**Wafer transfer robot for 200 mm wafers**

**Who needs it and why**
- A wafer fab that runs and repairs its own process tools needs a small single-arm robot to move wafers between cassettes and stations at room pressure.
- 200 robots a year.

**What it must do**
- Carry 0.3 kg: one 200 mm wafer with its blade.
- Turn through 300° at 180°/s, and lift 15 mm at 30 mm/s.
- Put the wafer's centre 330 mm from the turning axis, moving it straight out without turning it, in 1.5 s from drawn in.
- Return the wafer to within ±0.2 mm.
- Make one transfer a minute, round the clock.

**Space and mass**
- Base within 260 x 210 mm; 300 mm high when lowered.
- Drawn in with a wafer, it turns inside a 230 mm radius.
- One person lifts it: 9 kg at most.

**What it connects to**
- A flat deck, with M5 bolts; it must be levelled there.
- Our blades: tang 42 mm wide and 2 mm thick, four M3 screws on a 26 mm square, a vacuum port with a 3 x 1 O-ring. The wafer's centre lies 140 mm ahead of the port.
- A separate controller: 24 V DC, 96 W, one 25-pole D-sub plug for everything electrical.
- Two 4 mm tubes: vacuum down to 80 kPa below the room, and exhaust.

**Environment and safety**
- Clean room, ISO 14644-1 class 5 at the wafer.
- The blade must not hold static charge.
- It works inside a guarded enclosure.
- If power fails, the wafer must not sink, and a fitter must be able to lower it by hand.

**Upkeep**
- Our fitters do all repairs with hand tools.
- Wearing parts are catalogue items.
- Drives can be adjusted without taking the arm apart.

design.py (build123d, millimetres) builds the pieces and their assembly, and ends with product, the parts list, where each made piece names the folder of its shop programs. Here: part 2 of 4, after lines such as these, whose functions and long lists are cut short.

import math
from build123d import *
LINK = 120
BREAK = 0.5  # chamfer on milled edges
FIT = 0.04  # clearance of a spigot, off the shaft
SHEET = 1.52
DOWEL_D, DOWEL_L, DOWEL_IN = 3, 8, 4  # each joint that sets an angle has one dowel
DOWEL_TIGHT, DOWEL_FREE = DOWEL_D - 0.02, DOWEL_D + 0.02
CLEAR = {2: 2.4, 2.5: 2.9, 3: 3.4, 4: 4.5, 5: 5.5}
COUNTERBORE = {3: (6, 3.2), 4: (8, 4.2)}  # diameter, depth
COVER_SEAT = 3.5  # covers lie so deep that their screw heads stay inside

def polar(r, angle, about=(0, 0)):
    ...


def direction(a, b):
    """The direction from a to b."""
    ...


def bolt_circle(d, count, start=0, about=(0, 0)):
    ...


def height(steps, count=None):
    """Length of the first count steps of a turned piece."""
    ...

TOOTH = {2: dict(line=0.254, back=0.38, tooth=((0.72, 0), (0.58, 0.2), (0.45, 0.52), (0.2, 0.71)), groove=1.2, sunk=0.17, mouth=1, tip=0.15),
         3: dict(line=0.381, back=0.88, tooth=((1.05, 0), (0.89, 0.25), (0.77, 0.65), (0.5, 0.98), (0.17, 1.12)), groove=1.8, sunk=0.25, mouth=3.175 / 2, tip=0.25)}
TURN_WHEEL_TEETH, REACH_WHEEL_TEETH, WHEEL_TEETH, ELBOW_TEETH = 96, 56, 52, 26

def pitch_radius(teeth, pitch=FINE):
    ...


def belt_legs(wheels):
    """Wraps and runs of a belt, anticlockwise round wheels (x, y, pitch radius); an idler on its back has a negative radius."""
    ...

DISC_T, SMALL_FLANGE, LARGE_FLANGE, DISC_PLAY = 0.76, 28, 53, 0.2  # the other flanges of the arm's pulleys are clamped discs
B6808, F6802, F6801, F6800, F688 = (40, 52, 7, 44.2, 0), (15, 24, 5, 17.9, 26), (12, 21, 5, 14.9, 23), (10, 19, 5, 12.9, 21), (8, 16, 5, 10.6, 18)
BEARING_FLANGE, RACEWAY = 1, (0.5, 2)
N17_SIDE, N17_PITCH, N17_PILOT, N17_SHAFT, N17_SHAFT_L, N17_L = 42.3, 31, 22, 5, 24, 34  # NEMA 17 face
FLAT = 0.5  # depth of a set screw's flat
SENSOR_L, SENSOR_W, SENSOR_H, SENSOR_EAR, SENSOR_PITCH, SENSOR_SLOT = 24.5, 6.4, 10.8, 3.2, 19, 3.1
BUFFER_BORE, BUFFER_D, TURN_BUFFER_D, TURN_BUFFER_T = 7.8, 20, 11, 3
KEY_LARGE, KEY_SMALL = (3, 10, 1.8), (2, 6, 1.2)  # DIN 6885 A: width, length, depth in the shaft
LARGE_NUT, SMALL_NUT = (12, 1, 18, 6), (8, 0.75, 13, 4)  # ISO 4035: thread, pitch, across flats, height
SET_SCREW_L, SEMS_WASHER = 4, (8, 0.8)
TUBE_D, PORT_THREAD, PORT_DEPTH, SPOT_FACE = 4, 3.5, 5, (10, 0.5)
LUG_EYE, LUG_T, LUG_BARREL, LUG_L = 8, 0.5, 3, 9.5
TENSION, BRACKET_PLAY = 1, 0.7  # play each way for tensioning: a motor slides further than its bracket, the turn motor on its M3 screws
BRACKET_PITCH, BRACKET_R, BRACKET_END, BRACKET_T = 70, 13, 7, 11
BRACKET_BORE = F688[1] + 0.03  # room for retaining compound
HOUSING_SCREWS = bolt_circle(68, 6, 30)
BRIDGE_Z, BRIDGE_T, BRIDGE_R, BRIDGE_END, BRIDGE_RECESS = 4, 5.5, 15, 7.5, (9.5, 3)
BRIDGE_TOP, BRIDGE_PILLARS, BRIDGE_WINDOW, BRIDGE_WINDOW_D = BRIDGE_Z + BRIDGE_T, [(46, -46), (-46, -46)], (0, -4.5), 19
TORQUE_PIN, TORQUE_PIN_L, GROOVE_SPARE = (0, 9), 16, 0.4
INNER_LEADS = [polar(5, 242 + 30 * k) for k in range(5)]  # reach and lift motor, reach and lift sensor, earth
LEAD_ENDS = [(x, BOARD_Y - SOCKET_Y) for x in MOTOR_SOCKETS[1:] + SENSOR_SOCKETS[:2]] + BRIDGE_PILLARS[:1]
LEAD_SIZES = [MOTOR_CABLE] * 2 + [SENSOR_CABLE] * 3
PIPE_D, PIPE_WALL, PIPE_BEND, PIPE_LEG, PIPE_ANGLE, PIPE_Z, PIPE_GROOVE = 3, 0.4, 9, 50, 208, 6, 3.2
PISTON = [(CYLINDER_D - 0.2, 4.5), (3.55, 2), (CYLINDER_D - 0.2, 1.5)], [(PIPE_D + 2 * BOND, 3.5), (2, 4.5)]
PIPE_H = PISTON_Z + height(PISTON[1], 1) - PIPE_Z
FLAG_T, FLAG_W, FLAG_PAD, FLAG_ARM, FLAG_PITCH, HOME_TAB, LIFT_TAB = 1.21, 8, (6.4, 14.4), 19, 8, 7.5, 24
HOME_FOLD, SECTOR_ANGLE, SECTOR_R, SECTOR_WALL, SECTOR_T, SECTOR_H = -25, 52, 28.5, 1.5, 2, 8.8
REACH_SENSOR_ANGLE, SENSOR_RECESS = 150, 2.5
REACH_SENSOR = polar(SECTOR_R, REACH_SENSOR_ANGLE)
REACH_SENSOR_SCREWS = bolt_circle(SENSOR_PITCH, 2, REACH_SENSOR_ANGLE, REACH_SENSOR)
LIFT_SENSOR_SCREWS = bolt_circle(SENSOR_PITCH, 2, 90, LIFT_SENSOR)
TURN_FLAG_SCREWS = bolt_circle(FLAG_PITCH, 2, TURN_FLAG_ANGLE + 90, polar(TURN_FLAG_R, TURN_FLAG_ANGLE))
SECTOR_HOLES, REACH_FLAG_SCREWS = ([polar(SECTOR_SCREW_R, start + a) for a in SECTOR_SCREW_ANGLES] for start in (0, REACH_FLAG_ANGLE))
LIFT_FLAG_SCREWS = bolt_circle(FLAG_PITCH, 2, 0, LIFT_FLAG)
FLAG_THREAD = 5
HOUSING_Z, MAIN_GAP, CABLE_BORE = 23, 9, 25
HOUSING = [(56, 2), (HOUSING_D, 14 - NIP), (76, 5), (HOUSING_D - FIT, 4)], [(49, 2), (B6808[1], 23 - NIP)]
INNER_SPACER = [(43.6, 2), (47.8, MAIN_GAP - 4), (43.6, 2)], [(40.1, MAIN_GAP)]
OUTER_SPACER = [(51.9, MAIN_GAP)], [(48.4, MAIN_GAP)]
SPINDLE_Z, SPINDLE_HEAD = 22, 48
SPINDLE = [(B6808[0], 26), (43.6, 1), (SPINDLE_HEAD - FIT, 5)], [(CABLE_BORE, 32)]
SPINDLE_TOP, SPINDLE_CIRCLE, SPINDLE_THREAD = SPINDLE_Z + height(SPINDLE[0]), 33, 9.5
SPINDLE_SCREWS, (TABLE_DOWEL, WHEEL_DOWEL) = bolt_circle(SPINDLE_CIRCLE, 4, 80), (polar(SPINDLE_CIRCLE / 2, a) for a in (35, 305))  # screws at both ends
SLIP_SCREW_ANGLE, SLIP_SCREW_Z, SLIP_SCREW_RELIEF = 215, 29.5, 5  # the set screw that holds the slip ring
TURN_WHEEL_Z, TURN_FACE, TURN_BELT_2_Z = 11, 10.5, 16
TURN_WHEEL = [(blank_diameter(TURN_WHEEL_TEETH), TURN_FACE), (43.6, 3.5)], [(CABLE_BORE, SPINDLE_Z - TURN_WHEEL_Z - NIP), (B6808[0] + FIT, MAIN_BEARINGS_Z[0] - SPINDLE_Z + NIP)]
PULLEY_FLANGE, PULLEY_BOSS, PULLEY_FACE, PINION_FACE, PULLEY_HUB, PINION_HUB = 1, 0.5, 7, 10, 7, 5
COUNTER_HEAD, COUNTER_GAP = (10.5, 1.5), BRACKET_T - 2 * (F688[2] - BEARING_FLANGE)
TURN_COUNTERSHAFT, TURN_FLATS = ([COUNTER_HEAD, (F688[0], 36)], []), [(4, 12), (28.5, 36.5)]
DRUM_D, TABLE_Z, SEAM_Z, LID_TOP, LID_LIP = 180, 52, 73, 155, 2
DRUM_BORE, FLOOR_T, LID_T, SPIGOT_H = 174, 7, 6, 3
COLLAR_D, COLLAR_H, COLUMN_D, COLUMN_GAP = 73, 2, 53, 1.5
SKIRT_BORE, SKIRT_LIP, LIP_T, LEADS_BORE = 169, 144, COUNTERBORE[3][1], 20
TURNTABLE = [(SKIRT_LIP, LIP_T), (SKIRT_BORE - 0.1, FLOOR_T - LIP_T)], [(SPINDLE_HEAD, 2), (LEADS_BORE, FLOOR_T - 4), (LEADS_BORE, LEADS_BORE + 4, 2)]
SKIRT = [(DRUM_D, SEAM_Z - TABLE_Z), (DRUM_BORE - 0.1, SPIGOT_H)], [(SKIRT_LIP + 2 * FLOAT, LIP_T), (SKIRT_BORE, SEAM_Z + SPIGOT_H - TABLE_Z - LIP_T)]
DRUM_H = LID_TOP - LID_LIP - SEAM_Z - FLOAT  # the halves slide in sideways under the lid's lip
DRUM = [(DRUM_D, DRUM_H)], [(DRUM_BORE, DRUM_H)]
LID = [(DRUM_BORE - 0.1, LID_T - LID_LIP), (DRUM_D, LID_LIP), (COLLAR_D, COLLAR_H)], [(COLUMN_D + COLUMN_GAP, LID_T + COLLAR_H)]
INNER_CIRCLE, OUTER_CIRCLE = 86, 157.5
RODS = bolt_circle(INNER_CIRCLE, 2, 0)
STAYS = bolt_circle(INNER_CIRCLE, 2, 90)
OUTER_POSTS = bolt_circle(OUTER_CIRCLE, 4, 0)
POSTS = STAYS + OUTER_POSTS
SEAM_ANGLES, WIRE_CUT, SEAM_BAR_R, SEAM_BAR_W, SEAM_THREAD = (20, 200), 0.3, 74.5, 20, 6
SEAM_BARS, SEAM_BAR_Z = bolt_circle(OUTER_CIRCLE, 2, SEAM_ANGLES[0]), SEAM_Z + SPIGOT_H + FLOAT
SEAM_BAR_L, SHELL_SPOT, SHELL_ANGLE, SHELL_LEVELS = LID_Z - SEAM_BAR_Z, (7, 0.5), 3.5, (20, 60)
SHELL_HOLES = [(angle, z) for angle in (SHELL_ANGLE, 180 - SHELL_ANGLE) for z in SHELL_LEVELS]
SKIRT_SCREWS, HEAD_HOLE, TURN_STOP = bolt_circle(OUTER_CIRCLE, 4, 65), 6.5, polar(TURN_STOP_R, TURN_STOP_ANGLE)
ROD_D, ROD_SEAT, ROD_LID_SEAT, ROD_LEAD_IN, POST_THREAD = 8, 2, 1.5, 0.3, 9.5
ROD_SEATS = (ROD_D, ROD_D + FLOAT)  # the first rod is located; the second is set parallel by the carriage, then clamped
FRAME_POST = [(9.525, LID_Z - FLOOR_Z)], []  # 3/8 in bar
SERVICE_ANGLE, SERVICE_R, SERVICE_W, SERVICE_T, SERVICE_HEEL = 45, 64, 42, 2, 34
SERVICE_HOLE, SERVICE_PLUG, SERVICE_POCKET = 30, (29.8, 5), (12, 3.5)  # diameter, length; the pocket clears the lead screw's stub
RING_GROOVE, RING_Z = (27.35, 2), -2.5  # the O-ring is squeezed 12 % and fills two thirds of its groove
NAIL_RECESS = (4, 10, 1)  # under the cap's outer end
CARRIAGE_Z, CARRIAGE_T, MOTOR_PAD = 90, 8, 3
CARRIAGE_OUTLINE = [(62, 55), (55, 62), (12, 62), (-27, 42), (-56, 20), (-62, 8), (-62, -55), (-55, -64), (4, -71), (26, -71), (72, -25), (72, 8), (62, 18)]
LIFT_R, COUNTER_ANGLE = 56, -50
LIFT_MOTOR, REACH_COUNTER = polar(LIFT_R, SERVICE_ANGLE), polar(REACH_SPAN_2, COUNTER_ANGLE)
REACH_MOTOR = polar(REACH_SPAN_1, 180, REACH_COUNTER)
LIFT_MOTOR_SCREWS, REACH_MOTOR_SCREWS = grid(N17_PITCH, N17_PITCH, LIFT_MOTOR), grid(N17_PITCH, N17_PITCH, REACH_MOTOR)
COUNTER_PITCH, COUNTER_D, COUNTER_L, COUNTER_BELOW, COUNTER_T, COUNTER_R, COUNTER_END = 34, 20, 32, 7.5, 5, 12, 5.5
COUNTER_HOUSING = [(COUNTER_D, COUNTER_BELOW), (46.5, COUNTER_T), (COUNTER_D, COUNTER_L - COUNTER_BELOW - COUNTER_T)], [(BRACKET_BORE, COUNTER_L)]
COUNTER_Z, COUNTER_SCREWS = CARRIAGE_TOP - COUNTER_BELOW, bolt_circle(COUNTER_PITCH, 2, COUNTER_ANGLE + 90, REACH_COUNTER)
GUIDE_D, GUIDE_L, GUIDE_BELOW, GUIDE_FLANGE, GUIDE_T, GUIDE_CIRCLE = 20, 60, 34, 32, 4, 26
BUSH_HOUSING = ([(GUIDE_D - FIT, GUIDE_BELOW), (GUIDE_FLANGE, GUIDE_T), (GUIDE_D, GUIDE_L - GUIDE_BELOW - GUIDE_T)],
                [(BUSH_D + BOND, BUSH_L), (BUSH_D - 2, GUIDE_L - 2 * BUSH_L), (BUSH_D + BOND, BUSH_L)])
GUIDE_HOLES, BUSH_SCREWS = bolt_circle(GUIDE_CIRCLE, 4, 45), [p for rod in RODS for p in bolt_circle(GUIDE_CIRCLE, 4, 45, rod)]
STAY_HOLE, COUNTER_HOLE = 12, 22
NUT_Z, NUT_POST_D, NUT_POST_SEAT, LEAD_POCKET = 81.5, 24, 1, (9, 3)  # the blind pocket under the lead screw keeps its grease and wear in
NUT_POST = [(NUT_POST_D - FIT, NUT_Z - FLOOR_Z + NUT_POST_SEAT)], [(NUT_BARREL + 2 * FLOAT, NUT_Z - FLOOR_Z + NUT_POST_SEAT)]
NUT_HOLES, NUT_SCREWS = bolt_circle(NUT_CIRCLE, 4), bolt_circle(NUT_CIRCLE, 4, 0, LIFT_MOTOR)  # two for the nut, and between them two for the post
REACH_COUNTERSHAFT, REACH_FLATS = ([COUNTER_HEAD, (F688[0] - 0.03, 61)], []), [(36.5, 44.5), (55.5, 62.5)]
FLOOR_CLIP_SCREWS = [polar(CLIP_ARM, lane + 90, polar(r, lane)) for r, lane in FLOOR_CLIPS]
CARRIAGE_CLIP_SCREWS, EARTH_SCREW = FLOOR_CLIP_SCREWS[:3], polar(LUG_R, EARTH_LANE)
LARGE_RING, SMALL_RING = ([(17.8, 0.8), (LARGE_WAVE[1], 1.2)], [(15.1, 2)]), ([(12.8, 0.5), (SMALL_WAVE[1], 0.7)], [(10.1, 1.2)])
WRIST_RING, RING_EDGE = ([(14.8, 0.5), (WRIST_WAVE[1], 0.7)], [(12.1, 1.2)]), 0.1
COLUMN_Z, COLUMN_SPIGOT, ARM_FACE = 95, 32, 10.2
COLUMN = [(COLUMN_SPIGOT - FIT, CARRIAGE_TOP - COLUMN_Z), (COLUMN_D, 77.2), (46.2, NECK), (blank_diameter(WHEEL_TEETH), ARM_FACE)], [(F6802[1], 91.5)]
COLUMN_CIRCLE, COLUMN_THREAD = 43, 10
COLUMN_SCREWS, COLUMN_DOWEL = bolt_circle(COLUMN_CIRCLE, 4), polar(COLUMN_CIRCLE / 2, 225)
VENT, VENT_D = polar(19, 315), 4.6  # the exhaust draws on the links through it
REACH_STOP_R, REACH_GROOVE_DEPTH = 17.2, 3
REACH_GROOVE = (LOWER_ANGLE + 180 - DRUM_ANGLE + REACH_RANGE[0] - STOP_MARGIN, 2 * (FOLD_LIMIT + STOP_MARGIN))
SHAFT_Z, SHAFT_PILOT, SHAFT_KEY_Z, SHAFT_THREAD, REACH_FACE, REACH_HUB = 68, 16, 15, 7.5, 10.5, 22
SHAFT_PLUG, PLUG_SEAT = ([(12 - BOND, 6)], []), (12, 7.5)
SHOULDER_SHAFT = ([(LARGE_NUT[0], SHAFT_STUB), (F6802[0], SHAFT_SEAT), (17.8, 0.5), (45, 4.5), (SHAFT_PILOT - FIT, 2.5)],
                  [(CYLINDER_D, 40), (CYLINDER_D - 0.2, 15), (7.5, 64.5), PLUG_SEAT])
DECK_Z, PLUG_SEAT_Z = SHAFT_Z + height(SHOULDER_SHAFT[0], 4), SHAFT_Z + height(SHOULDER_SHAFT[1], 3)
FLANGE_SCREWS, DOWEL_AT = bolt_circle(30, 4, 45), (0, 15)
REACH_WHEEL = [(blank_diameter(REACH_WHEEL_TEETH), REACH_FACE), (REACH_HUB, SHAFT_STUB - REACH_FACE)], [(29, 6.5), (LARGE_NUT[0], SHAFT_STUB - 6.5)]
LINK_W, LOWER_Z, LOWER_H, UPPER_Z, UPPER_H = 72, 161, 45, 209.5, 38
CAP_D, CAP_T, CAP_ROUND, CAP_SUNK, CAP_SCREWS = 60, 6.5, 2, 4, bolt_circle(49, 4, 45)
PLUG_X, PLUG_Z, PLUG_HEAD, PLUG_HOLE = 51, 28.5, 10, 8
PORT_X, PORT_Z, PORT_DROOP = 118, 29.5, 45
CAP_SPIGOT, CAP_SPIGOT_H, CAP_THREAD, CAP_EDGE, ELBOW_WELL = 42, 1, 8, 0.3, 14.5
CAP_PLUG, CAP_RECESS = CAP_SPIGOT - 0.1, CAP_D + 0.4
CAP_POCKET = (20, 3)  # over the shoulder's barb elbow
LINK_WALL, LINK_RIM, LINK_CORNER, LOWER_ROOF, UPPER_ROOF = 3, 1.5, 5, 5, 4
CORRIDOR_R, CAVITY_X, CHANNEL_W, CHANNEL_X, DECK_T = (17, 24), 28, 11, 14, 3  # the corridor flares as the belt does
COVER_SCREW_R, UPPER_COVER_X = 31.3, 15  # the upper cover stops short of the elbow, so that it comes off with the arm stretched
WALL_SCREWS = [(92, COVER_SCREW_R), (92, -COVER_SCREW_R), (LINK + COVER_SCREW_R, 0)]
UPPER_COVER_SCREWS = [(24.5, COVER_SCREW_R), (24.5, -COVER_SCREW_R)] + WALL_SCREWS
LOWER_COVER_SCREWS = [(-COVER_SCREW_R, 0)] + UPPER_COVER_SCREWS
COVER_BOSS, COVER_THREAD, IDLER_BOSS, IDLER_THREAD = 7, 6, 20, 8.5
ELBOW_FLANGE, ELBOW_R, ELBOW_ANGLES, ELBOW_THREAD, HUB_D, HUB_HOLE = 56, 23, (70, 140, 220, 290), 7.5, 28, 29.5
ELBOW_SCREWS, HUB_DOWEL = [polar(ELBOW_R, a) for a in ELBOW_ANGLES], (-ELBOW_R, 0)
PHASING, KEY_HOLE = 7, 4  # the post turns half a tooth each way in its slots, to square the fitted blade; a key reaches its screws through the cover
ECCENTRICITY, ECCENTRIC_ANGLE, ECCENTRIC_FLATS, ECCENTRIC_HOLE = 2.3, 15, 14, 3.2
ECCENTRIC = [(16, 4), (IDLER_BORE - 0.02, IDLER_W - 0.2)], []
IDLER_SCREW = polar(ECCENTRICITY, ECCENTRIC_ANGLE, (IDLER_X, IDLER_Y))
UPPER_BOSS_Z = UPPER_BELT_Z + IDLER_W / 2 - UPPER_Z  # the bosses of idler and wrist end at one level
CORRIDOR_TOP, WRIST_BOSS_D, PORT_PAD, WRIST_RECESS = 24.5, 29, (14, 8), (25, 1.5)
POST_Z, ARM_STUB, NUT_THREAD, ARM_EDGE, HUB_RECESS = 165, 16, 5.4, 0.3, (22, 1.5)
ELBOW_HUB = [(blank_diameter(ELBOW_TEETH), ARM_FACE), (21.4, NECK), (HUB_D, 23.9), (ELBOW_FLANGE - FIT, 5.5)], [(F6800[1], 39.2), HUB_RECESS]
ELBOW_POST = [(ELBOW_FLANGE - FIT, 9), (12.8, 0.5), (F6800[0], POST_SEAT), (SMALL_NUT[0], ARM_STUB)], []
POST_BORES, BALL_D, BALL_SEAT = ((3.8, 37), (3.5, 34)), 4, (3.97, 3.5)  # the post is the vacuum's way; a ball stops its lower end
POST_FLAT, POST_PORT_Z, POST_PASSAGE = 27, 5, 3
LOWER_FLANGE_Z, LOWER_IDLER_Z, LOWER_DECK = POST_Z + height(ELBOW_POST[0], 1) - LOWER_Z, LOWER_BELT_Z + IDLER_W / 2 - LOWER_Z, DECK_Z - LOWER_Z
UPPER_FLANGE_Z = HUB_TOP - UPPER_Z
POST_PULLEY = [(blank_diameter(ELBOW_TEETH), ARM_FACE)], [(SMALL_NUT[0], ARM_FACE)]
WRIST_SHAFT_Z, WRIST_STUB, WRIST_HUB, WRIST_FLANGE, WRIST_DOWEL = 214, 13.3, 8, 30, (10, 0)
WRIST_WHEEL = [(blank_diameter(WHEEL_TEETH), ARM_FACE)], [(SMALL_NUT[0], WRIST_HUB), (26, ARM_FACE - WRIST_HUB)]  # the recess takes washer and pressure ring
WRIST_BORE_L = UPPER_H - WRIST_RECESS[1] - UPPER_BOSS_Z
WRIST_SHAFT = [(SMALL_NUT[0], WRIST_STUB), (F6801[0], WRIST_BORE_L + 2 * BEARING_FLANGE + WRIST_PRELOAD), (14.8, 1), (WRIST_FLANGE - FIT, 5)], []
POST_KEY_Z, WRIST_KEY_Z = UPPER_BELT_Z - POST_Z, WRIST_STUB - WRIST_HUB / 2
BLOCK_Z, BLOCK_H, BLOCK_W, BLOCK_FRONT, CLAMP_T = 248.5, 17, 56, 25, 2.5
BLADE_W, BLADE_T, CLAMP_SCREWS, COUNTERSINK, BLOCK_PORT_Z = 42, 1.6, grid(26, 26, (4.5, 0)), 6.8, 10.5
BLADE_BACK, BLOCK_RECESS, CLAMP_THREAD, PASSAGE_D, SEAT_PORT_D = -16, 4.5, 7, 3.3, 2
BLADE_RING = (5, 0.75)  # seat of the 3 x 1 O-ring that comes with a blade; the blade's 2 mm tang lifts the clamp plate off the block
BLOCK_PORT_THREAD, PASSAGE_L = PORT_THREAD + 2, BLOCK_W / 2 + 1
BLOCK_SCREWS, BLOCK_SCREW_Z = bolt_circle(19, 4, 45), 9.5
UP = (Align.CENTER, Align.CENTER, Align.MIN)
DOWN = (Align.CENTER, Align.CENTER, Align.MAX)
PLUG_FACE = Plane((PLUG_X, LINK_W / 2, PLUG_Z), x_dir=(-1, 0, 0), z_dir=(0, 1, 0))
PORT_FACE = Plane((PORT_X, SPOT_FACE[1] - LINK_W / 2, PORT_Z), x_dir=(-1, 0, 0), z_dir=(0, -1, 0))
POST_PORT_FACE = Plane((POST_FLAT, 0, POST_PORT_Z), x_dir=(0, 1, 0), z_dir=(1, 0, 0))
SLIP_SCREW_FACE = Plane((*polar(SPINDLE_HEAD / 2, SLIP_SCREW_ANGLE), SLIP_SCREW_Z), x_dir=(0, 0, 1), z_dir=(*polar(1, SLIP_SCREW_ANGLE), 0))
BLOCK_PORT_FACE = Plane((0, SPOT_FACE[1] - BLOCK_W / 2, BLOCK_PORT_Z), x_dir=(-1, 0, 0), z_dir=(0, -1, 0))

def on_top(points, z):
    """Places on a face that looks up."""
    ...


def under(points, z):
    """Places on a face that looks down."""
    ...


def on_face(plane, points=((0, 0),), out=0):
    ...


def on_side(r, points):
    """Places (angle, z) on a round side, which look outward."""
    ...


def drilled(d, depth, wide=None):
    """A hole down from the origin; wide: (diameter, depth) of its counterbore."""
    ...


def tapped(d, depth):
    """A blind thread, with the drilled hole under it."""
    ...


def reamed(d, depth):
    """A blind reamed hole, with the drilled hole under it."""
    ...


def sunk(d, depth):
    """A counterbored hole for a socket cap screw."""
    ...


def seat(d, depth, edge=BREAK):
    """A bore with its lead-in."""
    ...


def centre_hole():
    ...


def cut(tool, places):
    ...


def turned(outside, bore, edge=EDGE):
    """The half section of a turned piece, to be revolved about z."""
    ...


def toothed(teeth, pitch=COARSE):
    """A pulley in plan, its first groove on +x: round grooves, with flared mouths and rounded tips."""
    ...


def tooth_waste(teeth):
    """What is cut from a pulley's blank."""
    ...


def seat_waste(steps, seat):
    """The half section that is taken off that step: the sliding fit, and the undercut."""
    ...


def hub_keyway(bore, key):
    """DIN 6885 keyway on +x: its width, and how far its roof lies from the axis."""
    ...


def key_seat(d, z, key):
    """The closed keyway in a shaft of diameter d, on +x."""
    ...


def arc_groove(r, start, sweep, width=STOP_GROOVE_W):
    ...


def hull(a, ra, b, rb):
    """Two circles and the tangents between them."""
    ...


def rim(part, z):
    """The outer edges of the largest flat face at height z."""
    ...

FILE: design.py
def bridge_shape():
    with BuildSketch(mode=Mode.PRIVATE) as shape:
        Polygon((0, 0), *BRIDGE_PILLARS[::-1], align=None)
        add(hull(BRIDGE_PILLARS[0], BRIDGE_END, BRIDGE_PILLARS[1], BRIDGE_END))
        for pillar in BRIDGE_PILLARS:
            add(hull((0, 0), BRIDGE_R, pillar, BRIDGE_END))
    return shape.sketch


def bridge_grooves():
    """Start, end, width and depth of each groove in the underside: the leads are pressed into theirs, then come the earth lug's and the standpipe's."""
    lug = BRIDGE_PILLARS[0]
    return [*[(start, end, d, d + GROOVE_SPARE) for start, end, d in zip(INNER_LEADS, LEAD_ENDS, LEAD_SIZES)],
            (lug, polar(LUG_L, direction(lug, INNER_LEADS[-1]), lug), PIPE_GROOVE, BRIDGE_RECESS[1]),
            (polar(PIPE_BEND / 2, PIPE_ANGLE), polar(PIPE_LEG, PIPE_ANGLE), PIPE_GROOVE, PIPE_Z + PIPE_D / 2 - BRIDGE_Z)]


def make_bridge():
    with BuildPart() as bridge:
        extrude(bridge_shape(), BRIDGE_T)
        cut(drilled(BRIDGE_WINDOW_D, BRIDGE_T), under([BRIDGE_WINDOW], 0))
        for start, end, width, depth in bridge_grooves():
            extrude(hull(start, width / 2, end, width / 2), depth, dir=(0, 0, 1), mode=Mode.SUBTRACT)
        cut(drilled(CLEAR[4], BRIDGE_T, BRIDGE_RECESS), under(BRIDGE_PILLARS, 0))
        cut(drilled(DOWEL_TIGHT, BRIDGE_T), under([TORQUE_PIN], 0))
    return bridge.part


def make_standpipe():
    """The origin is where its two legs would meet."""
    with BuildPart() as pipe:
        with BuildLine(Plane.XZ):
            FilletPolyline((0, PIPE_H), (0, 0), (PIPE_LEG, 0), radius=PIPE_BEND)
        with BuildSketch(Plane.XY.offset(PIPE_H)):
            Circle(PIPE_D / 2)
            Circle(PIPE_D / 2 - PIPE_WALL, mode=Mode.SUBTRACT)
        sweep()
    return pipe.part


def make_piston():
    return spacer(PISTON)


# ================================================================ turn axis
def spacer(steps, edge=0.2):
    with BuildPart() as ring:
        revolve(turned(*steps, edge), Axis.Z)
    return ring.part


def make_inner_spacer():
    return spacer(INNER_SPACER)


def make_outer_spacer():
    return spacer(OUTER_SPACER)


def make_bearing_housing():
    with BuildPart() as housing:
        revolve(turned(*HOUSING), Axis.Z)
        cut(drilled(CLEAR[4], HOUSING[0][2][1]), on_top(HOUSING_SCREWS, height(HOUSING[0], 3)))
    return housing.part


def make_spindle():
    with BuildPart() as spindle:
        revolve(turned(*SPINDLE), Axis.Z)
        cut(tapped(4, SPINDLE_THREAD), on_top(SPINDLE_SCREWS, height(SPINDLE[0])))
        cut(tapped(3, SPINDLE_THREAD), under(SPINDLE_SCREWS, 0))
        cut(reamed(DOWEL_TIGHT, DOWEL_IN), on_top([TABLE_DOWEL], height(SPINDLE[0])) + under([WHEEL_DOWEL], 0))
        cut(drilled(3, (SPINDLE_HEAD - CABLE_BORE) / 2 + 1, (CLEAR[3], SLIP_SCREW_RELIEF)), on_face(SLIP_SCREW_FACE))
    return spindle.part


def make_turn_wheel():
    with BuildPart() as wheel:
        revolve(turned(*TURN_WHEEL), Axis.Z)
        extrude(tooth_waste(TURN_WHEEL_TEETH), TURN_FACE, mode=Mode.SUBTRACT)
        cut(sunk(3, height(TURN_WHEEL[1], 1)), under(SPINDLE_SCREWS, 0))
        cut(drilled(DOWEL_FREE, height(TURN_WHEEL[1], 1)), under([WHEEL_DOWEL], 0))
        cut(tapped(2.5, FLAG_THREAD), on_top(TURN_FLAG_SCREWS, TURN_FACE))
    return wheel.part


def bracket_shape(pitch=BRACKET_PITCH, r=BRACKET_R, end_r=BRACKET_END):
    with BuildSketch(mode=Mode.PRIVATE) as shape:
        for end in bolt_circle(pitch, 2):
            add(hull((0, 0), r, end, end_r))
    return shape.sketch


def tension_slots(points, d, rotation=0, play=TENSION):
    with BuildSketch(mode=Mode.PRIVATE) as slots:
        with Locations(*points):
            SlotCenterToCenter(2 * play, d, rotation=rotation)
    return slots.sketch


def make_countershaft_bracket():
    with BuildPart() as bracket:
        extrude(bracket_shape(), BRACKET_T)
        extrude(tension_slots(bolt_circle(BRACKET_PITCH, 2), CLEAR[4], 90, BRACKET_PLAY), BRACKET_T, mode=Mode.SUBTRACT)
        cut(seat(BRACKET_BORE, BRACKET_T), on_top([(0, 0)], BRACKET_T) + under([(0, 0)], 0))
    return bracket.part


def make_countershaft_housing():
    """It carries the reach countershaft through the carriage, and slides on its slots to tension the wheel's belt."""
    with BuildPart() as housing:
        revolve(turned(*COUNTER_HOUSING), Axis.Z)
        with BuildSketch(Plane.XY.offset(COUNTER_BELOW)):
            Circle(COUNTER_PITCH)
            add(bracket_shape(COUNTER_PITCH, COUNTER_R, COUNTER_END), mode=Mode.SUBTRACT)
            add(tension_slots(bolt_circle(COUNTER_PITCH, 2), CLEAR[4], 90, BRACKET_PLAY))
        extrude(amount=COUNTER_T, mode=Mode.SUBTRACT)
    return housing.part


def countershaft(steps, flats):
    with BuildPart() as shaft:
        revolve(turned(*steps), Axis.Z)
        cut(centre_hole(), on_top([(0, 0)], height(steps[0])))
        for start, end in flats:
            with Locations((F688[0] / 2 - FLAT, 0, start)):
                Box(1, F688[0], end - start, align=(Align.MIN, Align.CENTER, Align.MIN), mode=Mode.SUBTRACT)
    return shaft.part


def make_turn_countershaft():
    return countershaft(TURN_COUNTERSHAFT, TURN_FLATS)


def make_reach_countershaft():
    return countershaft(REACH_COUNTERSHAFT, REACH_FLATS)


def flag(tab):
    """A bent vane: the origin lies between its two screws, and the tab stands FLAG_ARM along x."""
    outer = FLAG_ARM + FLAG_T / 2
    with BuildPart() as vane:
        with BuildSketch(Plane.XZ) as side:
            Polygon((0, 0), (outer, 0), (outer, tab), (outer - FLAG_T, tab), (outer - FLAG_T, FLAG_T), (0, FLAG_T), align=None)
            fillet(side.vertices().sort_by_distance((outer, 0, 0))[0], 2 * FLAG_T)
            fillet(side.vertices().sort_by_distance((outer - FLAG_T, FLAG_T, 0))[0], FLAG_T)
        extrude(amount=FLAG_W / 2, both=True)
        with BuildSketch():
            RectangleRounded(*FLAG_PAD, 1.5)
        extrude(amount=FLAG_T)
        cut(drilled(CLEAR[2.5], FLAG_T), on_top(bolt_circle(FLAG_PITCH, 2, 90), FLAG_T))
    return vane.part


def make_home_flag():
    return flag(HOME_TAB)


def make_lift_flag():
    return flag(LIFT_TAB)


def sector_shape():
    """The reach flag in plan, about +x; it lies against the reach wheel's hub."""
    with BuildSketch(mode=Mode.PRIVATE) as sector:
        Polygon((0, 0), polar(2 * SECTOR_R, -SECTOR_ANGLE / 2), polar(2 * SECTOR_R, SECTOR_ANGLE / 2), align=None)
        Circle(SECTOR_R + SECTOR_WALL / 2, mode=Mode.INTERSECT)
        Circle(REACH_HUB / 2 + 0.1, mode=Mode.SUBTRACT)
    return sector.sketch


def make_reach_flag():
    with BuildPart() as vane:
        extrude(sector_shape(), SECTOR_H)
        cut(drilled(2 * SECTOR_R - SECTOR_WALL, SECTOR_H - SECTOR_T), on_top([(0, 0)], SECTOR_H))
        cut(drilled(CLEAR[2.5], SECTOR_T), under(SECTOR_HOLES, 0))
    return vane.part


# ================================================================ drum
def make_turntable():
    with BuildPart() as table:
        revolve(turned(*TURNTABLE), Axis.Z)
        cut(drilled(CLEAR[4], FLOOR_T), on_top(SPINDLE_SCREWS, FLOOR_T))
        cut(sunk(3, FLOOR_T), under(RODS + POSTS + NUT_SCREWS, 0))
        for rod, d in zip(RODS, ROD_SEATS):
            cut(seat(d, ROD_SEAT, ROD_LEAD_IN), on_top([rod], FLOOR_T))
        cut(drilled(*LEAD_POCKET, (NUT_POST_D, NUT_POST_SEAT)), on_top([LIFT_MOTOR], FLOOR_T))
        cut(drilled(DOWEL_FREE, FLOOR_T), under([TABLE_DOWEL], 0))
        cut(drilled(2.5, FLOOR_T), under(FLOOR_CLIP_SCREWS, 0))
        cut(drilled(3, FLOOR_T), under(LIFT_SENSOR_SCREWS + SKIRT_SCREWS, 0))
        cut(drilled(4, FLOOR_T), under([TURN_STOP], 0))
    return table.part


def make_skirt():
    with BuildPart() as skirt:
        revolve(turned(*SKIRT), Axis.Z)
        cut(drilled(HEAD_HOLE, LIP_T), under(OUTER_POSTS, 0))
        cut(drilled(CLEAR[4], LIP_T), under([TURN_STOP], 0))
        with Locations(*under(SKIRT_SCREWS, 0)):
            CounterSinkHole(CLEAR[3] / 2, COUNTERSINK / 2, LIP_T, counter_sink_angle=90)
    return skirt.part


def make_drum_shell():
    """The half of the drum on +y; it comes off sideways, with the arm in place."""
    with BuildPart() as shell:
        revolve(turned(*DRUM), Axis.Z)
        with Locations((0, WIRE_CUT / 2, 0)):
            Box(DRUM_D + 1, DRUM_D, DRUM_H, align=(Align.CENTER, Align.MAX, Align.MIN), mode=Mode.SUBTRACT)
        cut(drilled(CLEAR[3], (DRUM_D - DRUM_BORE) / 2 + 1, SHELL_SPOT), on_side(DRUM_D / 2, SHELL_HOLES))
    return shell.part


def make_seam_bar():
    """It lies behind a seam on +x, and holds both halves of the drum; the origin is on the drum's axis."""
    with BuildPart() as bar:
        with BuildSketch():
            Circle(DRUM_BORE / 2)
            with Locations((SEAM_BAR_R, 0)):
                Rectangle(DRUM_BORE, SEAM_BAR_W, align=(Align.MIN, Align.CENTER), mode=Mode.INTERSECT)
        extrude(amount=SEAM_BAR_L)
        cut(tapped(3, POST_THREAD), on_top([(OUTER_CIRCLE / 2, 0)], SEAM_BAR_L))
        cut(tapped(3, SEAM_THREAD), on_side(DRUM_BORE / 2, [(angle, SEAM_Z + z - SEAM_BAR_Z) for angle in (-SHELL_ANGLE, SHELL_ANGLE) for z in SHELL_LEVELS]))
    return bar.part


def make_lid():
    with BuildPart() as lid:
        revolve(turned(*LID, 0.6), Axis.Z)
        cut(sunk(3, LID_T), on_top(RODS + POSTS + SEAM_BARS, LID_T))
        for rod, d in zip(RODS, ROD_SEATS):
            cut(seat(d, ROD_LID_SEAT, ROD_LEAD_IN), under([rod], 0))
        cut(seat(SERVICE_HOLE, LID_T), on_top([LIFT_MOTOR], LID_T))
    return lid.part


def service_cap_shape():
    with BuildSketch(mode=Mode.PRIVATE) as plan:
        with Locations((SERVICE_R, 0)):
            Circle(SERVICE_W / 2)
            Rectangle(SERVICE_R - SERVICE_HEEL, SERVICE_W, align=(Align.MAX, Align.CENTER))
        Circle(COLLAR_D / 2 + 0.5, mode=Mode.SUBTRACT)
        fillet(plan.vertices().group_by(Axis.X)[0], 1.5)
    return plan.sketch


def nail_recess():
    with BuildSketch(mode=Mode.PRIVATE) as recess:
        with Locations((SERVICE_R + SERVICE_W / 2, 0)):
            RectangleRounded(2 * NAIL_RECESS[0], NAIL_RECESS[1], 3)
    return recess.sketch


def make_service_cap():
    """It closes the hole over the lift motor's hand-winding slot; the origin is on the drum's axis."""
    with BuildPart() as cap:
        extrude(service_cap_shape(), SERVICE_T)
        chamfer(rim(cap.part, SERVICE_T), BREAK)
        extrude(nail_recess(), NAIL_RECESS[2], mode=Mode.SUBTRACT)
        with Locations((LIFT_R, 0, 0)):
            Cylinder(SERVICE_PLUG[0] / 2, SERVICE_PLUG[1], align=DOWN)
        chamfer(rim(cap.part, -SERVICE_PLUG[1]), BREAK)
        with BuildSketch(Plane.XY.offset(RING_Z)):
            with Locations((LIFT_R, 0)):
                Circle(SERVICE_HOLE / 2)
                Circle(RING_GROOVE[0] / 2, mode=Mode.SUBTRACT)
        extrude(amount=RING_GROOVE[1] / 2, both=True, mode=Mode.SUBTRACT)
        cut(drilled(*SERVICE_POCKET), under([(LIFT_R, 0)], -SERVICE_PLUG[1]))
    return cap.part


def make_frame_post():
    with BuildPart() as post:
        revolve(turned(*FRAME_POST), Axis.Z)
        cut(tapped(3, POST_THREAD), on_top([(0, 0)], height(FRAME_POST[0])) + under([(0, 0)], 0))
    return post.part


def make_nut_post():
    with BuildPart() as post:
        revolve(turned(*NUT_POST, 0.3), Axis.Z)
        cut(drilled(CLEAR[3], height(NUT_POST[0])), under(NUT_HOLES[::2], 0))
        cut(tapped(3, POST_THREAD), under(NUT_HOLES[1::2], 0))
    return post.part


# ================================================================ carriage and shoulder
def carriage_shape():
    with BuildSketch(mode=Mode.PRIVATE) as plan:
        Polygon(*CARRIAGE_OUTLINE, align=None)
        fillet(plan.vertices(), 7)
    return plan.sketch


def carriage_openings():
    with BuildSketch(mode=Mode.PRIVATE) as openings:
        with Locations(*STAYS):
            Circle(STAY_HOLE / 2)
        with Locations(REACH_COUNTER):
            Circle(COUNTER_HOLE / 2)
        with Locations(LIFT_MOTOR):
            Circle(N17_PILOT / 2 + 0.05)
        add(tension_slots([REACH_MOTOR], N17_PILOT + 0.1))
    return openings.sketch


def motor_steps():
    """The motors sit in steps that are open to the carriage's edge."""
    with BuildSketch(mode=Mode.PRIVATE) as steps:
        for (x, y), play in ((LIFT_MOTOR, 0), (REACH_MOTOR, TENSION)):
            with Locations((x + math.copysign(5 - play, x), y + math.copysign(5, y))):
                RectangleRounded(N17_SIDE + 10.7, N17_SIDE + 10.7, 5)
    return steps.sketch


def sensor_recess():
    with BuildSketch(mode=Mode.PRIVATE) as recess:
        with Locations(REACH_SENSOR):
            RectangleRounded(SENSOR_L + 2, SENSOR_W + 1, 2.5, rotation=REACH_SENSOR_ANGLE)
    return recess.sketch


def make_carriage():
    with BuildPart() as plate:
        extrude(carriage_shape(), CARRIAGE_T)
        extrude(carriage_openings(), CARRIAGE_T, mode=Mode.SUBTRACT)
        extrude(tension_slots(REACH_MOTOR_SCREWS, CLEAR[3]), CARRIAGE_T, mode=Mode.SUBTRACT)
        extrude(Pos(0, 0, MOTOR_PAD) * motor_steps(), CARRIAGE_T, mode=Mode.SUBTRACT)
        extrude(sensor_recess(), SENSOR_RECESS, mode=Mode.SUBTRACT)
        cut(seat(COLUMN_SPIGOT, CARRIAGE_T), on_top([(0, 0)], CARRIAGE_T))
        cut(seat(GUIDE_D, CARRIAGE_T), on_top(RODS, CARRIAGE_T))
        cut(sunk(4, CARRIAGE_T), under(COLUMN_SCREWS, 0))
        cut(drilled(CLEAR[3], MOTOR_PAD), under(LIFT_MOTOR_SCREWS, 0))
        cut(drilled(DOWEL_FREE, CARRIAGE_T), under([COLUMN_DOWEL], 0))
        cut(drilled(CLEAR[3], CARRIAGE_T), under([VENT], 0))
        cut(drilled(4, CARRIAGE_T), under(COUNTER_SCREWS + [EARTH_SCREW], 0))
        cut(drilled(3, CARRIAGE_T), under(BUSH_SCREWS + REACH_SENSOR_SCREWS, 0))
        cut(drilled(2.5, CARRIAGE_T), under(LIFT_FLAG_SCREWS + CARRIAGE_CLIP_SCREWS, 0))
    return plate.part


def make_bush_housing():
    with BuildPart() as housing:
        revolve(turned(*BUSH_HOUSING), Axis.Z)
        cut(drilled(CLEAR[3], GUIDE_T), under(GUIDE_HOLES, GUIDE_BELOW))
    return housing.part


def make_column():
    """The sleeve that lifts the arm; its top is the standing pulley of the lower link's belt."""
    with BuildPart() as column:
        revolve(turned(*COLUMN), Axis.Z)
        extrude(Pos(0, 0, height(COLUMN[0], 3)) * tooth_waste(WHEEL_TEETH), ARM_FACE, mode=Mode.SUBTRACT)
        extrude(Pos(0, 0, height(COLUMN[0])) * arc_groove(REACH_STOP_R, *REACH_GROOVE), -REACH_GROOVE_DEPTH, mode=Mode.SUBTRACT)
        cut(tapped(4, COLUMN_THREAD), under(COLUMN_SCREWS, height(COLUMN[0], 1)))
        cut(reamed(DOWEL_TIGHT, DOWEL_IN), under([COLUMN_DOWEL], height(COLUMN[0], 1)))
        cut(drilled(VENT_D, height(COLUMN[0])), under([VENT], 0))
    return column.part


def make_shoulder_shaft():
    with BuildPart() as shaft:
        revolve(turned(*SHOULDER_SHAFT), Axis.Z)
        revolve(seat_waste(SHOULDER_SHAFT[0], 1), Axis.Z, mode=Mode.SUBTRACT)
        add(key_seat(LARGE_NUT[0], SHAFT_KEY_Z, KEY_LARGE), mode=Mode.SUBTRACT)
        cut(drilled(3, SHOULDER_SHAFT[0][3][1]), on_top(FLANGE_SCREWS, DECK_Z - SHAFT_Z))
        cut(drilled(4, SHOULDER_SHAFT[0][3][1]), on_top([(-REACH_STOP_R, 0)], DECK_Z - SHAFT_Z))
        cut(drilled(DOWEL_TIGHT, SHOULDER_SHAFT[0][3][1]), on_top([DOWEL_AT], DECK_Z - SHAFT_Z))
    return shaft.part


def make_shaft_plug():
    with BuildPart() as plug:
        revolve(turned(*SHAFT_PLUG, ARM_EDGE), Axis.Z)
        Hole(5 / 2)  # M5 vacuum port
    return plug.part


def make_shoulder_pressure_ring():
    return spacer(LARGE_RING, RING_EDGE)


def keyed_pulley(steps, teeth, key):
    """A pulley with teeth on its first step, and a keyway."""
    width, roof = hub_keyway(min(steps[1])[0], key)
    with BuildPart(mode=Mode.PRIVATE) as pulley:
        revolve(turned(*steps, ARM_EDGE), Axis.Z)
        extrude(tooth_waste(teeth), height(steps[0], 1), mode=Mode.SUBTRACT)
        Box(roof, width, height(steps[0]), align=(Align.MIN, Align.CENTER, Align.MIN), mode=Mode.SUBTRACT)
    return pulley.part


def make_reach_wheel():
    with BuildPart() as wheel:
        add(keyed_pulley(REACH_WHEEL, REACH_WHEEL_TEETH, KEY_LARGE))
        cut(tapped(2.5, FLAG_THREAD), on_top(REACH_FLAG_SCREWS, REACH_FACE))
    return wheel.part


# ================================================================ links
def link_shape(inset=0):
    with BuildSketch(mode=Mode.PRIVATE) as shape:
        with Locations((LINK / 2, 0)):
            SlotCenterToCenter(LINK, LINK_W - 2 * inset)
    return shape.sketch

def link_cavity(flange=False, corridor=True, idler=False, deck=False, wrist=False, channel=None):
    """One level of a link's cavity, with what is open and what stands at that level."""
    with BuildSketch(mode=Mode.PRIVATE) as cavity:
        add(link_shape(LINK_WALL))
        with Locations((CAVITY_X, 0)):
            Rectangle(LINK, LINK_W, align=(Align.MAX, Align.CENTER), mode=Mode.SUBTRACT)
        if flange:
            Circle(ELBOW_FLANGE / 2)
        if corridor:
            add(hull((0, 0), CORRIDOR_R[0], (LINK / 2, 0), CORRIDOR_R[1]))
        if deck:
            with Locations((LINK - CAP_D / 2 - LINK_WALL, 0)):
                Rectangle(LINK, LINK_W, align=(Align.MIN, Align.CENTER), mode=Mode.SUBTRACT)
        for x, y in WALL_SCREWS:
            outward = math.copysign(90, y) if y else 0
            with Locations(polar(LINK_WALL, outward, (x, y))):
                SlotCenterToCenter(2 * LINK_WALL, COVER_BOSS, rotation=outward, mode=Mode.SUBTRACT)
        if idler:
            with Locations(polar(LINK_W / 4, -90, IDLER_SCREW)):
                SlotCenterToCenter(LINK_W / 2, IDLER_BOSS, rotation=90, mode=Mode.SUBTRACT)
        if wrist:
            with Locations((LINK, 0)):
                Circle(WRIST_BOSS_D / 2, mode=Mode.SUBTRACT)
            with Locations((PORT_X, -LINK_W / 2)):
                Rectangle(PORT_PAD[0], 2 * PORT_PAD[1], mode=Mode.SUBTRACT)
        if channel:  # the vacuum tube's way from under a cap
            add(hull((channel[0], 0), CHANNEL_W / 2, (channel[1], 0), CHANNEL_W / 2))
        offset(amount=-LINK_CORNER)
        offset(amount=LINK_CORNER)
    return cavity.sketch


def lower_levels():
    """The cavity from the cover's seat upward: each level's plan and its ceiling."""
    return [(link_cavity(flange=True), LOWER_FLANGE_Z), (link_cavity(), LOWER_IDLER_Z), (link_cavity(idler=True), LOWER_DECK),
            (link_cavity(idler=True, deck=True, channel=(LINK / 2, LINK - CHANNEL_X - CHANNEL_W / 2)), LOWER_H - LOWER_ROOF)]


def upper_levels():
    bosses = dict(idler=True, wrist=True, channel=(CHANNEL_X, LINK / 2))
    return [(link_cavity(flange=True), UPPER_FLANGE_Z), (link_cavity(), UPPER_BOSS_Z), (link_cavity(**bosses), CORRIDOR_TOP), (link_cavity(corridor=False, **bosses), UPPER_H - UPPER_ROOF)]


def link_body(h, levels, screws, idler_z):
    """What both links share: the outside, the cover's seat, the cavity, and the threads for cover, elbow flange and idler."""
    with BuildPart(mode=Mode.PRIVATE) as link:
        extrude(link_shape(), h)
        chamfer(rim(link.part, h) + rim(link.part, 0), BREAK)
        extrude(link_shape(LINK_RIM), COVER_SEAT, mode=Mode.SUBTRACT)
        for plan, ceiling in levels:
            extrude(plan, ceiling, mode=Mode.SUBTRACT)
        cut(tapped(2.5, COVER_THREAD), under(screws, COVER_SEAT))
        cut(tapped(3, ELBOW_THREAD), under(ELBOW_SCREWS, levels[0][1]))
        cut(tapped(3, IDLER_THREAD), under([IDLER_SCREW], idler_z))
    return link.part


def at_far_joint(points):
    return [(LINK - x, -y) for x, y in points]


def make_lower_link():
    recess = LOWER_H - CAP_SUNK
    with BuildPart() as link:
        add(link_body(LOWER_H, lower_levels(), LOWER_COVER_SCREWS, LOWER_IDLER_Z))
        cut(seat(HUB_HOLE, LOWER_ROOF), on_top([(0, 0)], LOWER_H))
        cut(drilled(CAP_SPIGOT, LOWER_H - LOWER_DECK - DECK_T, (CAP_RECESS, CAP_SUNK)), on_top([(LINK, 0)], LOWER_H))
        cut(seat(SHAFT_PILOT, DECK_T), under([(LINK, 0)], LOWER_DECK))
        cut(drilled(CLEAR[3], DECK_T), under(at_far_joint(FLANGE_SCREWS), LOWER_DECK))
        cut(drilled(DOWEL_FREE, DECK_T), under(at_far_joint([DOWEL_AT]), LOWER_DECK))
        cut(drilled(3, recess - LOWER_DECK), on_top(at_far_joint(CAP_SCREWS), recess))
    return link.part


def make_upper_link():
    with BuildPart() as link:
        add(link_body(UPPER_H, upper_levels(), UPPER_COVER_SCREWS, UPPER_BOSS_Z))
        cut(reamed(DOWEL_FREE, DOWEL_IN), under([HUB_DOWEL], UPPER_FLANGE_Z))
        cut(seat(CAP_SPIGOT, ELBOW_WELL), on_top([(0, 0)], UPPER_H))
        cut(tapped(3, CAP_THREAD), on_top(CAP_SCREWS, UPPER_H))
        cut(drilled(*WRIST_RECESS), on_top([(LINK, 0)], UPPER_H))
        cut(seat(F6801[1], WRIST_BORE_L - 2), on_top([(LINK, 0)], UPPER_H - WRIST_RECESS[1]) + under([(LINK, 0)], UPPER_BOSS_Z))
        cut(drilled(5, PORT_PAD[1], SPOT_FACE), on_face(PORT_FACE, out=SPOT_FACE[1]))  # M5 vacuum port
        cut(drilled(PLUG_HOLE, LINK_WALL), on_face(PLUG_FACE))  # to see the tube, and to guide it
    return link.part


def make_lower_cover():
    with BuildPart() as cover:
        extrude(link_shape(LINK_RIM + 0.2), SHEET)
        cut(drilled(COLUMN_D + COLUMN_GAP, SHEET), on_top([(LINK, 0)], SHEET))
        cut(drilled(CLEAR[2.5], SHEET), on_top(LOWER_COVER_SCREWS, SHEET))
        cut(drilled(KEY_HOLE, SHEET), on_top(ELBOW_SCREWS, SHEET))
    return cover.part


def make_upper_cover():
    with BuildPart() as cover:
        with BuildSketch() as plan:
            add(link_shape(LINK_RIM + 0.2))
            with Locations((UPPER_COVER_X, 0)):
                Rectangle(LINK, LINK_W, align=(Align.MAX, Align.CENTER), mode=Mode.SUBTRACT)
            Circle(ELBOW_FLANGE / 2 + 0.3, mode=Mode.SUBTRACT)
            fillet(plan.vertices().group_by(Axis.X)[0], 2)
        extrude(amount=SHEET)
        cut(drilled(CLEAR[2.5], SHEET), on_top(UPPER_COVER_SCREWS, SHEET))
    return cover.part


def make_joint_cap():
    with BuildPart() as cap:
        Cylinder(CAP_D / 2, CAP_T, align=UP)
        fillet(rim(cap.part, CAP_T), CAP_ROUND)
        Cylinder(CAP_PLUG / 2, CAP_SPIGOT_H, align=DOWN)
        chamfer(rim(cap.part, -CAP_SPIGOT_H) + rim(cap.part, 0), CAP_EDGE)
        cut(sunk(3, CAP_T), on_top(CAP_SCREWS, CAP_T))
        cut(drilled(*CAP_POCKET), under([(0, 0)], -CAP_SPIGOT_H))
    return cap.part


def make_eccentric():
    """A ring spanner on its hexagon turns it about its screw, and tensions the belt."""
    with BuildPart() as pin:
        revolve(turned(*ECCENTRIC, 0.3), Axis.Z)
        with BuildSketch():
            Circle(ECCENTRIC_FLATS)
            RegularPolygon(ECCENTRIC_FLATS / 2, 6, major_radius=False, mode=Mode.SUBTRACT)
        extrude(amount=height(ECCENTRIC[0], 1), mode=Mode.SUBTRACT)
        cut(drilled(ECCENTRIC_HOLE, height(ECCENTRIC[0]), COUNTERBORE[3]), under([(ECCENTRICITY, 0)], 0))
    return pin.part


# ================================================================ elbow and wrist
def phasing_slots(width):
    with BuildSketch(mode=Mode.PRIVATE) as slots:
        for angle in ELBOW_ANGLES:
            add(arc_groove(ELBOW_R, angle - PHASING, 2 * PHASING, width))
    return slots.sketch


def make_elbow_post():
    flange, top = height(ELBOW_POST[0], 1), height(ELBOW_POST[0])
    with BuildPart() as post:
        revolve(turned(*ELBOW_POST, ARM_EDGE), Axis.Z)
        revolve(seat_waste(ELBOW_POST[0], 2), Axis.Z, mode=Mode.SUBTRACT)
        add(key_seat(SMALL_NUT[0], POST_KEY_Z, KEY_SMALL), mode=Mode.SUBTRACT)
        extrude(phasing_slots(COUNTERBORE[3][0]), COUNTERBORE[3][1], dir=(0, 0, 1), mode=Mode.SUBTRACT)
        extrude(phasing_slots(CLEAR[3]), flange, dir=(0, 0, 1), mode=Mode.SUBTRACT)
        cut(drilled(*POST_BORES[0], BALL_SEAT), under([(0, 0)], 0))
        cut(drilled(*POST_BORES[1]), on_top([(0, 0)], top))
        with Locations((POST_FLAT, 0, 0)):
            Box(2, ELBOW_FLANGE, flange, align=(Align.MIN, Align.CENTER, Align.MIN), mode=Mode.SUBTRACT)
        cut(drilled(POST_PASSAGE, POST_FLAT), on_face(POST_PORT_FACE))
        cut(tapped(5, PORT_DEPTH), on_face(POST_PORT_FACE) + on_top([(0, 0)], top))  # M5 vacuum ports
    return post.part


def make_elbow_hub():
    """The lower bearing lies inside its teeth, right under the belt."""
    with BuildPart() as hub:
        revolve(turned(*ELBOW_HUB, ARM_EDGE), Axis.Z)
        extrude(tooth_waste(ELBOW_TEETH), ARM_FACE, mode=Mode.SUBTRACT)
        cut(sunk(3, ELBOW_HUB[0][3][1]), under(ELBOW_SCREWS, height(ELBOW_HUB[0], 3)))
        cut(drilled(DOWEL_TIGHT, ELBOW_HUB[0][3][1]), under([HUB_DOWEL], height(ELBOW_HUB[0], 3)))
    return hub.part


def make_hub_flange():
    return sleeve(F6800[1] + DISC_PLAY, SMALL_FLANGE, DISC_T)


def make_pulley_flange():
    return sleeve(SMALL_NUT[0] + DISC_PLAY, SMALL_FLANGE, DISC_T)


def make_wheel_flange():
    return sleeve(SMALL_NUT[0] + DISC_PLAY, LARGE_FLANGE, DISC_T)


def make_arm_pressure_ring():
    return spacer(SMALL_RING, RING_EDGE)


def make_wrist_pressure_ring():
    return spacer(WRIST_RING, RING_EDGE)


def make_post_pulley():
    return keyed_pulley(POST_PULLEY, ELBOW_TEETH, KEY_SMALL)


def make_wrist_wheel():
    return keyed_pulley(WRIST_WHEEL, WHEEL_TEETH, KEY_SMALL)


def make_wrist_shaft():
    with BuildPart() as shaft:
        revolve(turned(*WRIST_SHAFT, ARM_EDGE), Axis.Z)
        revolve(seat_waste(WRIST_SHAFT[0], 1), Axis.Z, mode=Mode.SUBTRACT)
        cut(centre_hole(), under([(0, 0)], 0))
        add(key_seat(SMALL_NUT[0], WRIST_KEY_Z, KEY_SMALL), mode=Mode.SUBTRACT)
        cut(drilled(3, WRIST_SHAFT[0][3][1]), on_top(BLOCK_SCREWS, height(WRIST_SHAFT[0])))
        cut(drilled(DOWEL_TIGHT, WRIST_SHAFT[0][3][1]), on_top([WRIST_DOWEL], height(WRIST_SHAFT[0])))
    return shaft.part


def block_shape():
    with BuildSketch(mode=Mode.PRIVATE) as shape:
        Circle(BLOCK_W / 2)
        with Locations((BLOCK_FRONT, 0)):
            Rectangle(BLOCK_W, BLOCK_W, align=(Align.MIN, Align.CENTER), mode=Mode.SUBTRACT)
        Rectangle(BLOCK_FRONT, BLOCK_W, align=(Align.MIN, Align.CENTER))
        fillet(shape.vertices().group_by(Axis.X)[-1], 1)
    return shape.sketch


def blade_seat():
    with BuildSketch(mode=Mode.PRIVATE) as pocket:
        with Locations((BLADE_BACK, 0)):
            RectangleRounded(BLOCK_W, BLADE_W, 5, align=(Align.MIN, Align.CENTER))
    return pocket.sketch


def make_wrist_block():
    floor = BLOCK_H - BLADE_T
    with BuildPart() as block:
        extrude(block_shape(), BLOCK_H)
        extrude(Pos(0, 0, floor) * blade_seat(), BLADE_T, mode=Mode.SUBTRACT)
        cut(seat(WRIST_FLANGE, BLOCK_RECESS), under([(0, 0)], 0))
        cut(drilled(CLEAR[3], floor, (COUNTERBORE[3][0], floor - BLOCK_SCREW_Z)), on_top(BLOCK_SCREWS, floor))
        cut(reamed(DOWEL_FREE, DOWEL_IN), under([WRIST_DOWEL], BLOCK_RECESS))
        cut(tapped(3, CLAMP_THREAD), on_top(CLAMP_SCREWS, floor))
        cut(drilled(SEAT_PORT_D, floor - BLOCK_PORT_Z, BLADE_RING), on_top([(0, 0)], floor))
        cut(drilled(*SPOT_FACE), on_face(BLOCK_PORT_FACE, out=SPOT_FACE[1]))
        cut(tapped(5, BLOCK_PORT_THREAD), on_face(BLOCK_PORT_FACE))  # M5 vacuum port
        cut(drilled(PASSAGE_D, PASSAGE_L), on_face(BLOCK_PORT_FACE))
    return block.part


def make_clamp_plate():
    with BuildPart() as plate:
        extrude(block_shape(), CLAMP_T)
        chamfer(rim(plate.part, CLAMP_T), CAP_EDGE)
        with Locations(*on_top(CLAMP_SCREWS, CLAMP_T)):
            CounterSinkHole(CLEAR[3] / 2, COUNTERSINK / 2, counter_sink_angle=90)
    return plate.part


# ================================================================ standard parts
def screw(d, length, head, head_h, key, form="cap"):
    """ISO 4762 cap, ISO 7380 button, ISO 7045 pan or ISO 10642 countersunk screw."""
    top = 0 if form == "countersunk" else head_h
    with BuildPart() as bolt:
        Cylinder(d / 2, length, align=DOWN)
        chamfer(rim(bolt.part, -length), 0.12 * d)
        if form == "countersunk":
            Cone(d / 2, head / 2, head_h, align=DOWN)
        else:
            Cylinder(head / 2, head_h, align=UP)
            fillet(rim(bolt.part, head_h), head_h * (0.1 if form == "cap" else 0.6))
        with BuildSketch(Plane.XY.offset(top)):
            if form == "pan":
                Rectangle(key, key / 4)
                Rectangle(key / 4, key)
            else:
                RegularPolygon(key / 2, 6, major_radius=False)
        extrude(amount=-0.55 * head_h, mode=Mode.SUBTRACT)
    return bolt.part


def cap_screw(d, length):
    return screw(d, length, {3: 5.5, 4: 7}[d], d, {3: 2.5, 4: 3}[d])


def button_screw(d, length):
    return screw(d, length, {2.5: 4.7, 3: 5.7, 4: 7.6}[d], {2.5: 1.4, 3: 1.65, 4: 2.2}[d], {2.5: 1.5, 3: 2, 4: 2.5}[d], "button")


def countersunk_screw(length):
    return screw(3, length, 6.72, 1.86, 2, "countersunk")


def washer_screw(d, length):
    """A cap screw with a captive washer, which bears on z = 0."""
    with BuildPart() as bolt:
        Cylinder(SEMS_WASHER[0] / 2, SEMS_WASHER[1], align=UP)
        add(Pos(0, 0, SEMS_WASHER[1]) * cap_screw(d, length))
    return bolt.part


def pan_screw(d, length):
    return screw(d, length, {2: 4, 3: 5.6}[d], {2: 1.6, 3: 2.4}[d], d, "pan")


def make_set_screw():
    with BuildPart() as grub:
        Cylinder(1.5, SET_SCREW_L, align=DOWN)
        chamfer(rim(grub.part, -SET_SCREW_L), 0.35)
        with BuildSketch():
            RegularPolygon(0.75, 6, major_radius=False)
        extrude(amount=-1.6, mode=Mode.SUBTRACT)
    return grub.part


def hex_nut(d, flats, h):
    with BuildPart() as nut:
        with BuildSketch():
            RegularPolygon(flats / 2, 6, major_radius=False)
            Circle(d / 2, mode=Mode.SUBTRACT)
        extrude(amount=h)
    return nut.part


def wave_washer(bore, outside, sheet, fitted):
    """Three waves, at its fitted height."""
    wave = (fitted - sheet) / 2
    edges = [Edge.make_spline([(*polar(d / 2, a), wave + wave * math.cos(math.radians(3 * a))) for a in range(0, 360, 10)], periodic=True) for d in (bore, outside)]
    with BuildPart() as washer:
        extrude(Face.make_surface_from_curves(*edges), amount=sheet, dir=(0, 0, 1))
    return washer.part


def make_ball():
    with BuildPart() as ball:
        Sphere(BALL_D / 2)
    return ball.part


def make_turn_buffer():
    with BuildPart() as disc:
        Cylinder(TURN_BUFFER_D / 2, TURN_BUFFER_T, align=UP)
    return disc.part


def sleeve(bore, outside, length):
    with BuildPart() as tube:
        Cylinder(outside / 2, length, align=UP)
        Hole(bore / 2)
    return tube.part


def parallel_key(width, length, depth):
    """It lies along z, with its back on x = 0."""
    with BuildPart() as key:
        with BuildSketch(Plane((0, 0, 0), x_dir=(0, 0, 1), z_dir=(1, 0, 0))):
            SlotOverall(length, width)
        extrude(amount=width)
    return key.part


def dowel(length):
    with BuildPart() as pin:
        Cylinder(DOWEL_D / 2, length, align=UP)
        chamfer(pin.edges().filter_by(GeomType.CIRCLE), 0.3)
    return pin.part


def inner_ring(bore, outside, width, ring, flange):
    land = (ring, (width - RACEWAY[1]) / 2)
    with BuildPart() as race:
        revolve(turned([land, (ring - 2 * RACEWAY[0], RACEWAY[1]), land], [(bore, width)], 0.2), Axis.Z)
    return race.part


def outer_ring(bore, outside, width, ring, flange):
    """The outer ring with its shields, which lie a little below the faces, and its row of balls as one rib; a flange is at z = 0."""
    steps = [(flange, BEARING_FLANGE), (outside, width - BEARING_FLANGE)] if flange else [(outside, width)]
    balls = (ring - 2 * RACEWAY[0] + 0.1, RACEWAY[1] - FIT)
    side = [(outside - (ring - bore), 0.3), (ring + 0.3, (width - balls[1]) / 2 - 0.3)]
    with BuildPart() as race:
        revolve(turned(steps, [*side, balls, *side[::-1]], 0.15), Axis.Z)
    return race.part


def bought_pulley(teeth, pitch, bore, face, hub=0):
    """A flanged pulley; z = 0 is the middle of its teeth, a hub lies below, and the set screw's thread on +x."""
    flange, end = 2 * pitch_radius(teeth, pitch) + 3.3, face / 2 + PULLEY_FLANGE
    with BuildPart() as pulley:
        extrude(Pos(0, 0, -face / 2) * toothed(teeth, pitch), face, dir=(0, 0, 1))
        with Locations((0, 0, face / 2), (0, 0, -end)):
            Cylinder(flange / 2, PULLEY_FLANGE, align=UP)
        if hub:
            with Locations((0, 0, -end)):
                Cylinder(flange / 2 - 0.2, hub, align=DOWN)
        else:
            Cylinder(COUNTER_HEAD[0] / 2, 2 * (end + PULLEY_BOSS))
        Hole(bore / 2)
        with Locations(Pos(0, 0, set_screw_z(face, hub)) * Rot(0, 90, 0)):
            Cylinder(1.5, flange, align=UP, mode=Mode.SUBTRACT)
    return pulley.part


def set_screw_z(face, hub=0):
    return -face / 2 - PULLEY_FLANGE - hub / 2 if hub else 0


def belt(wheels, phases, pitch, width):
    """A toothed belt in place, centred on z = 0; phases: the angle of one groove of each toothed wheel."""
    form, legs = TOOTH[pitch], belt_legs(wheels)
    starts = [sum(wrap + run for *_, wrap, run in legs[:k]) for k in range(len(legs) + 1)]

    def point(s, out, along=0):
        """So far out from the pitch line at s, and so far along the belt from there: a tooth keeps its width on a wheel."""
        s %= starts[-1]
        k = max(i for i in range(len(legs)) if starts[i] <= s)
        x, y, r, come, wrap, _ = legs[k]
        if along:
            return point(s + along * (r / (r + out) if s - starts[k] < wrap else 1), out)
        way, beyond = come + min(s - starts[k], wrap) / r, max(s - starts[k] - wrap, 0)
        return x + (r + out) * math.sin(way) + beyond * math.cos(way), y - (r + out) * math.cos(way) + beyond * math.sin(way)

    meshed = []
    for (_, _, r, come, wrap, _), start, phase in zip(legs, starts, phases):
        first = start + (r * (math.radians(phase + 90) - come)) % pitch
        meshed.append([first + pitch * k for k in range(-2, int((start + wrap - first) / pitch) + 3)])
    teeth = []
    for here, there in zip(meshed, (meshed[1][0], meshed[0][0] + starts[-1])):
        count = round((there - here[-1]) / pitch)
        teeth += here + [here[-1] + (there - here[-1]) * k / count for k in range(1, count)]
    flanks = [(side * half, -form["line"] - down) for side in (-1, 1) for half, down in form["tooth"][::-side]]
    with BuildPart() as loop:
        with BuildSketch():
            with BuildLine():
                for (*_, wrap, run), start in zip(legs, starts):
                    ThreePointArc(*[point(start + wrap * k / 2, form["back"]) for k in range(3)])
                    Line(point(start + wrap, form["back"]), point(start + wrap + run, form["back"]))
            make_face()
            Polygon(*[point(s, out, along) for s in teeth for along, out in flanks], align=None, mode=Mode.SUBTRACT)
        extrude(amount=width / 2, both=True)
    return loop.part


def two_wheel_belt(small_at, small, large_at, large, pitch, width, large_phase=0):
    return belt([(*small_at, pitch_radius(small, pitch)), (*large_at, pitch_radius(large, pitch))], (0, large_phase), pitch, width)
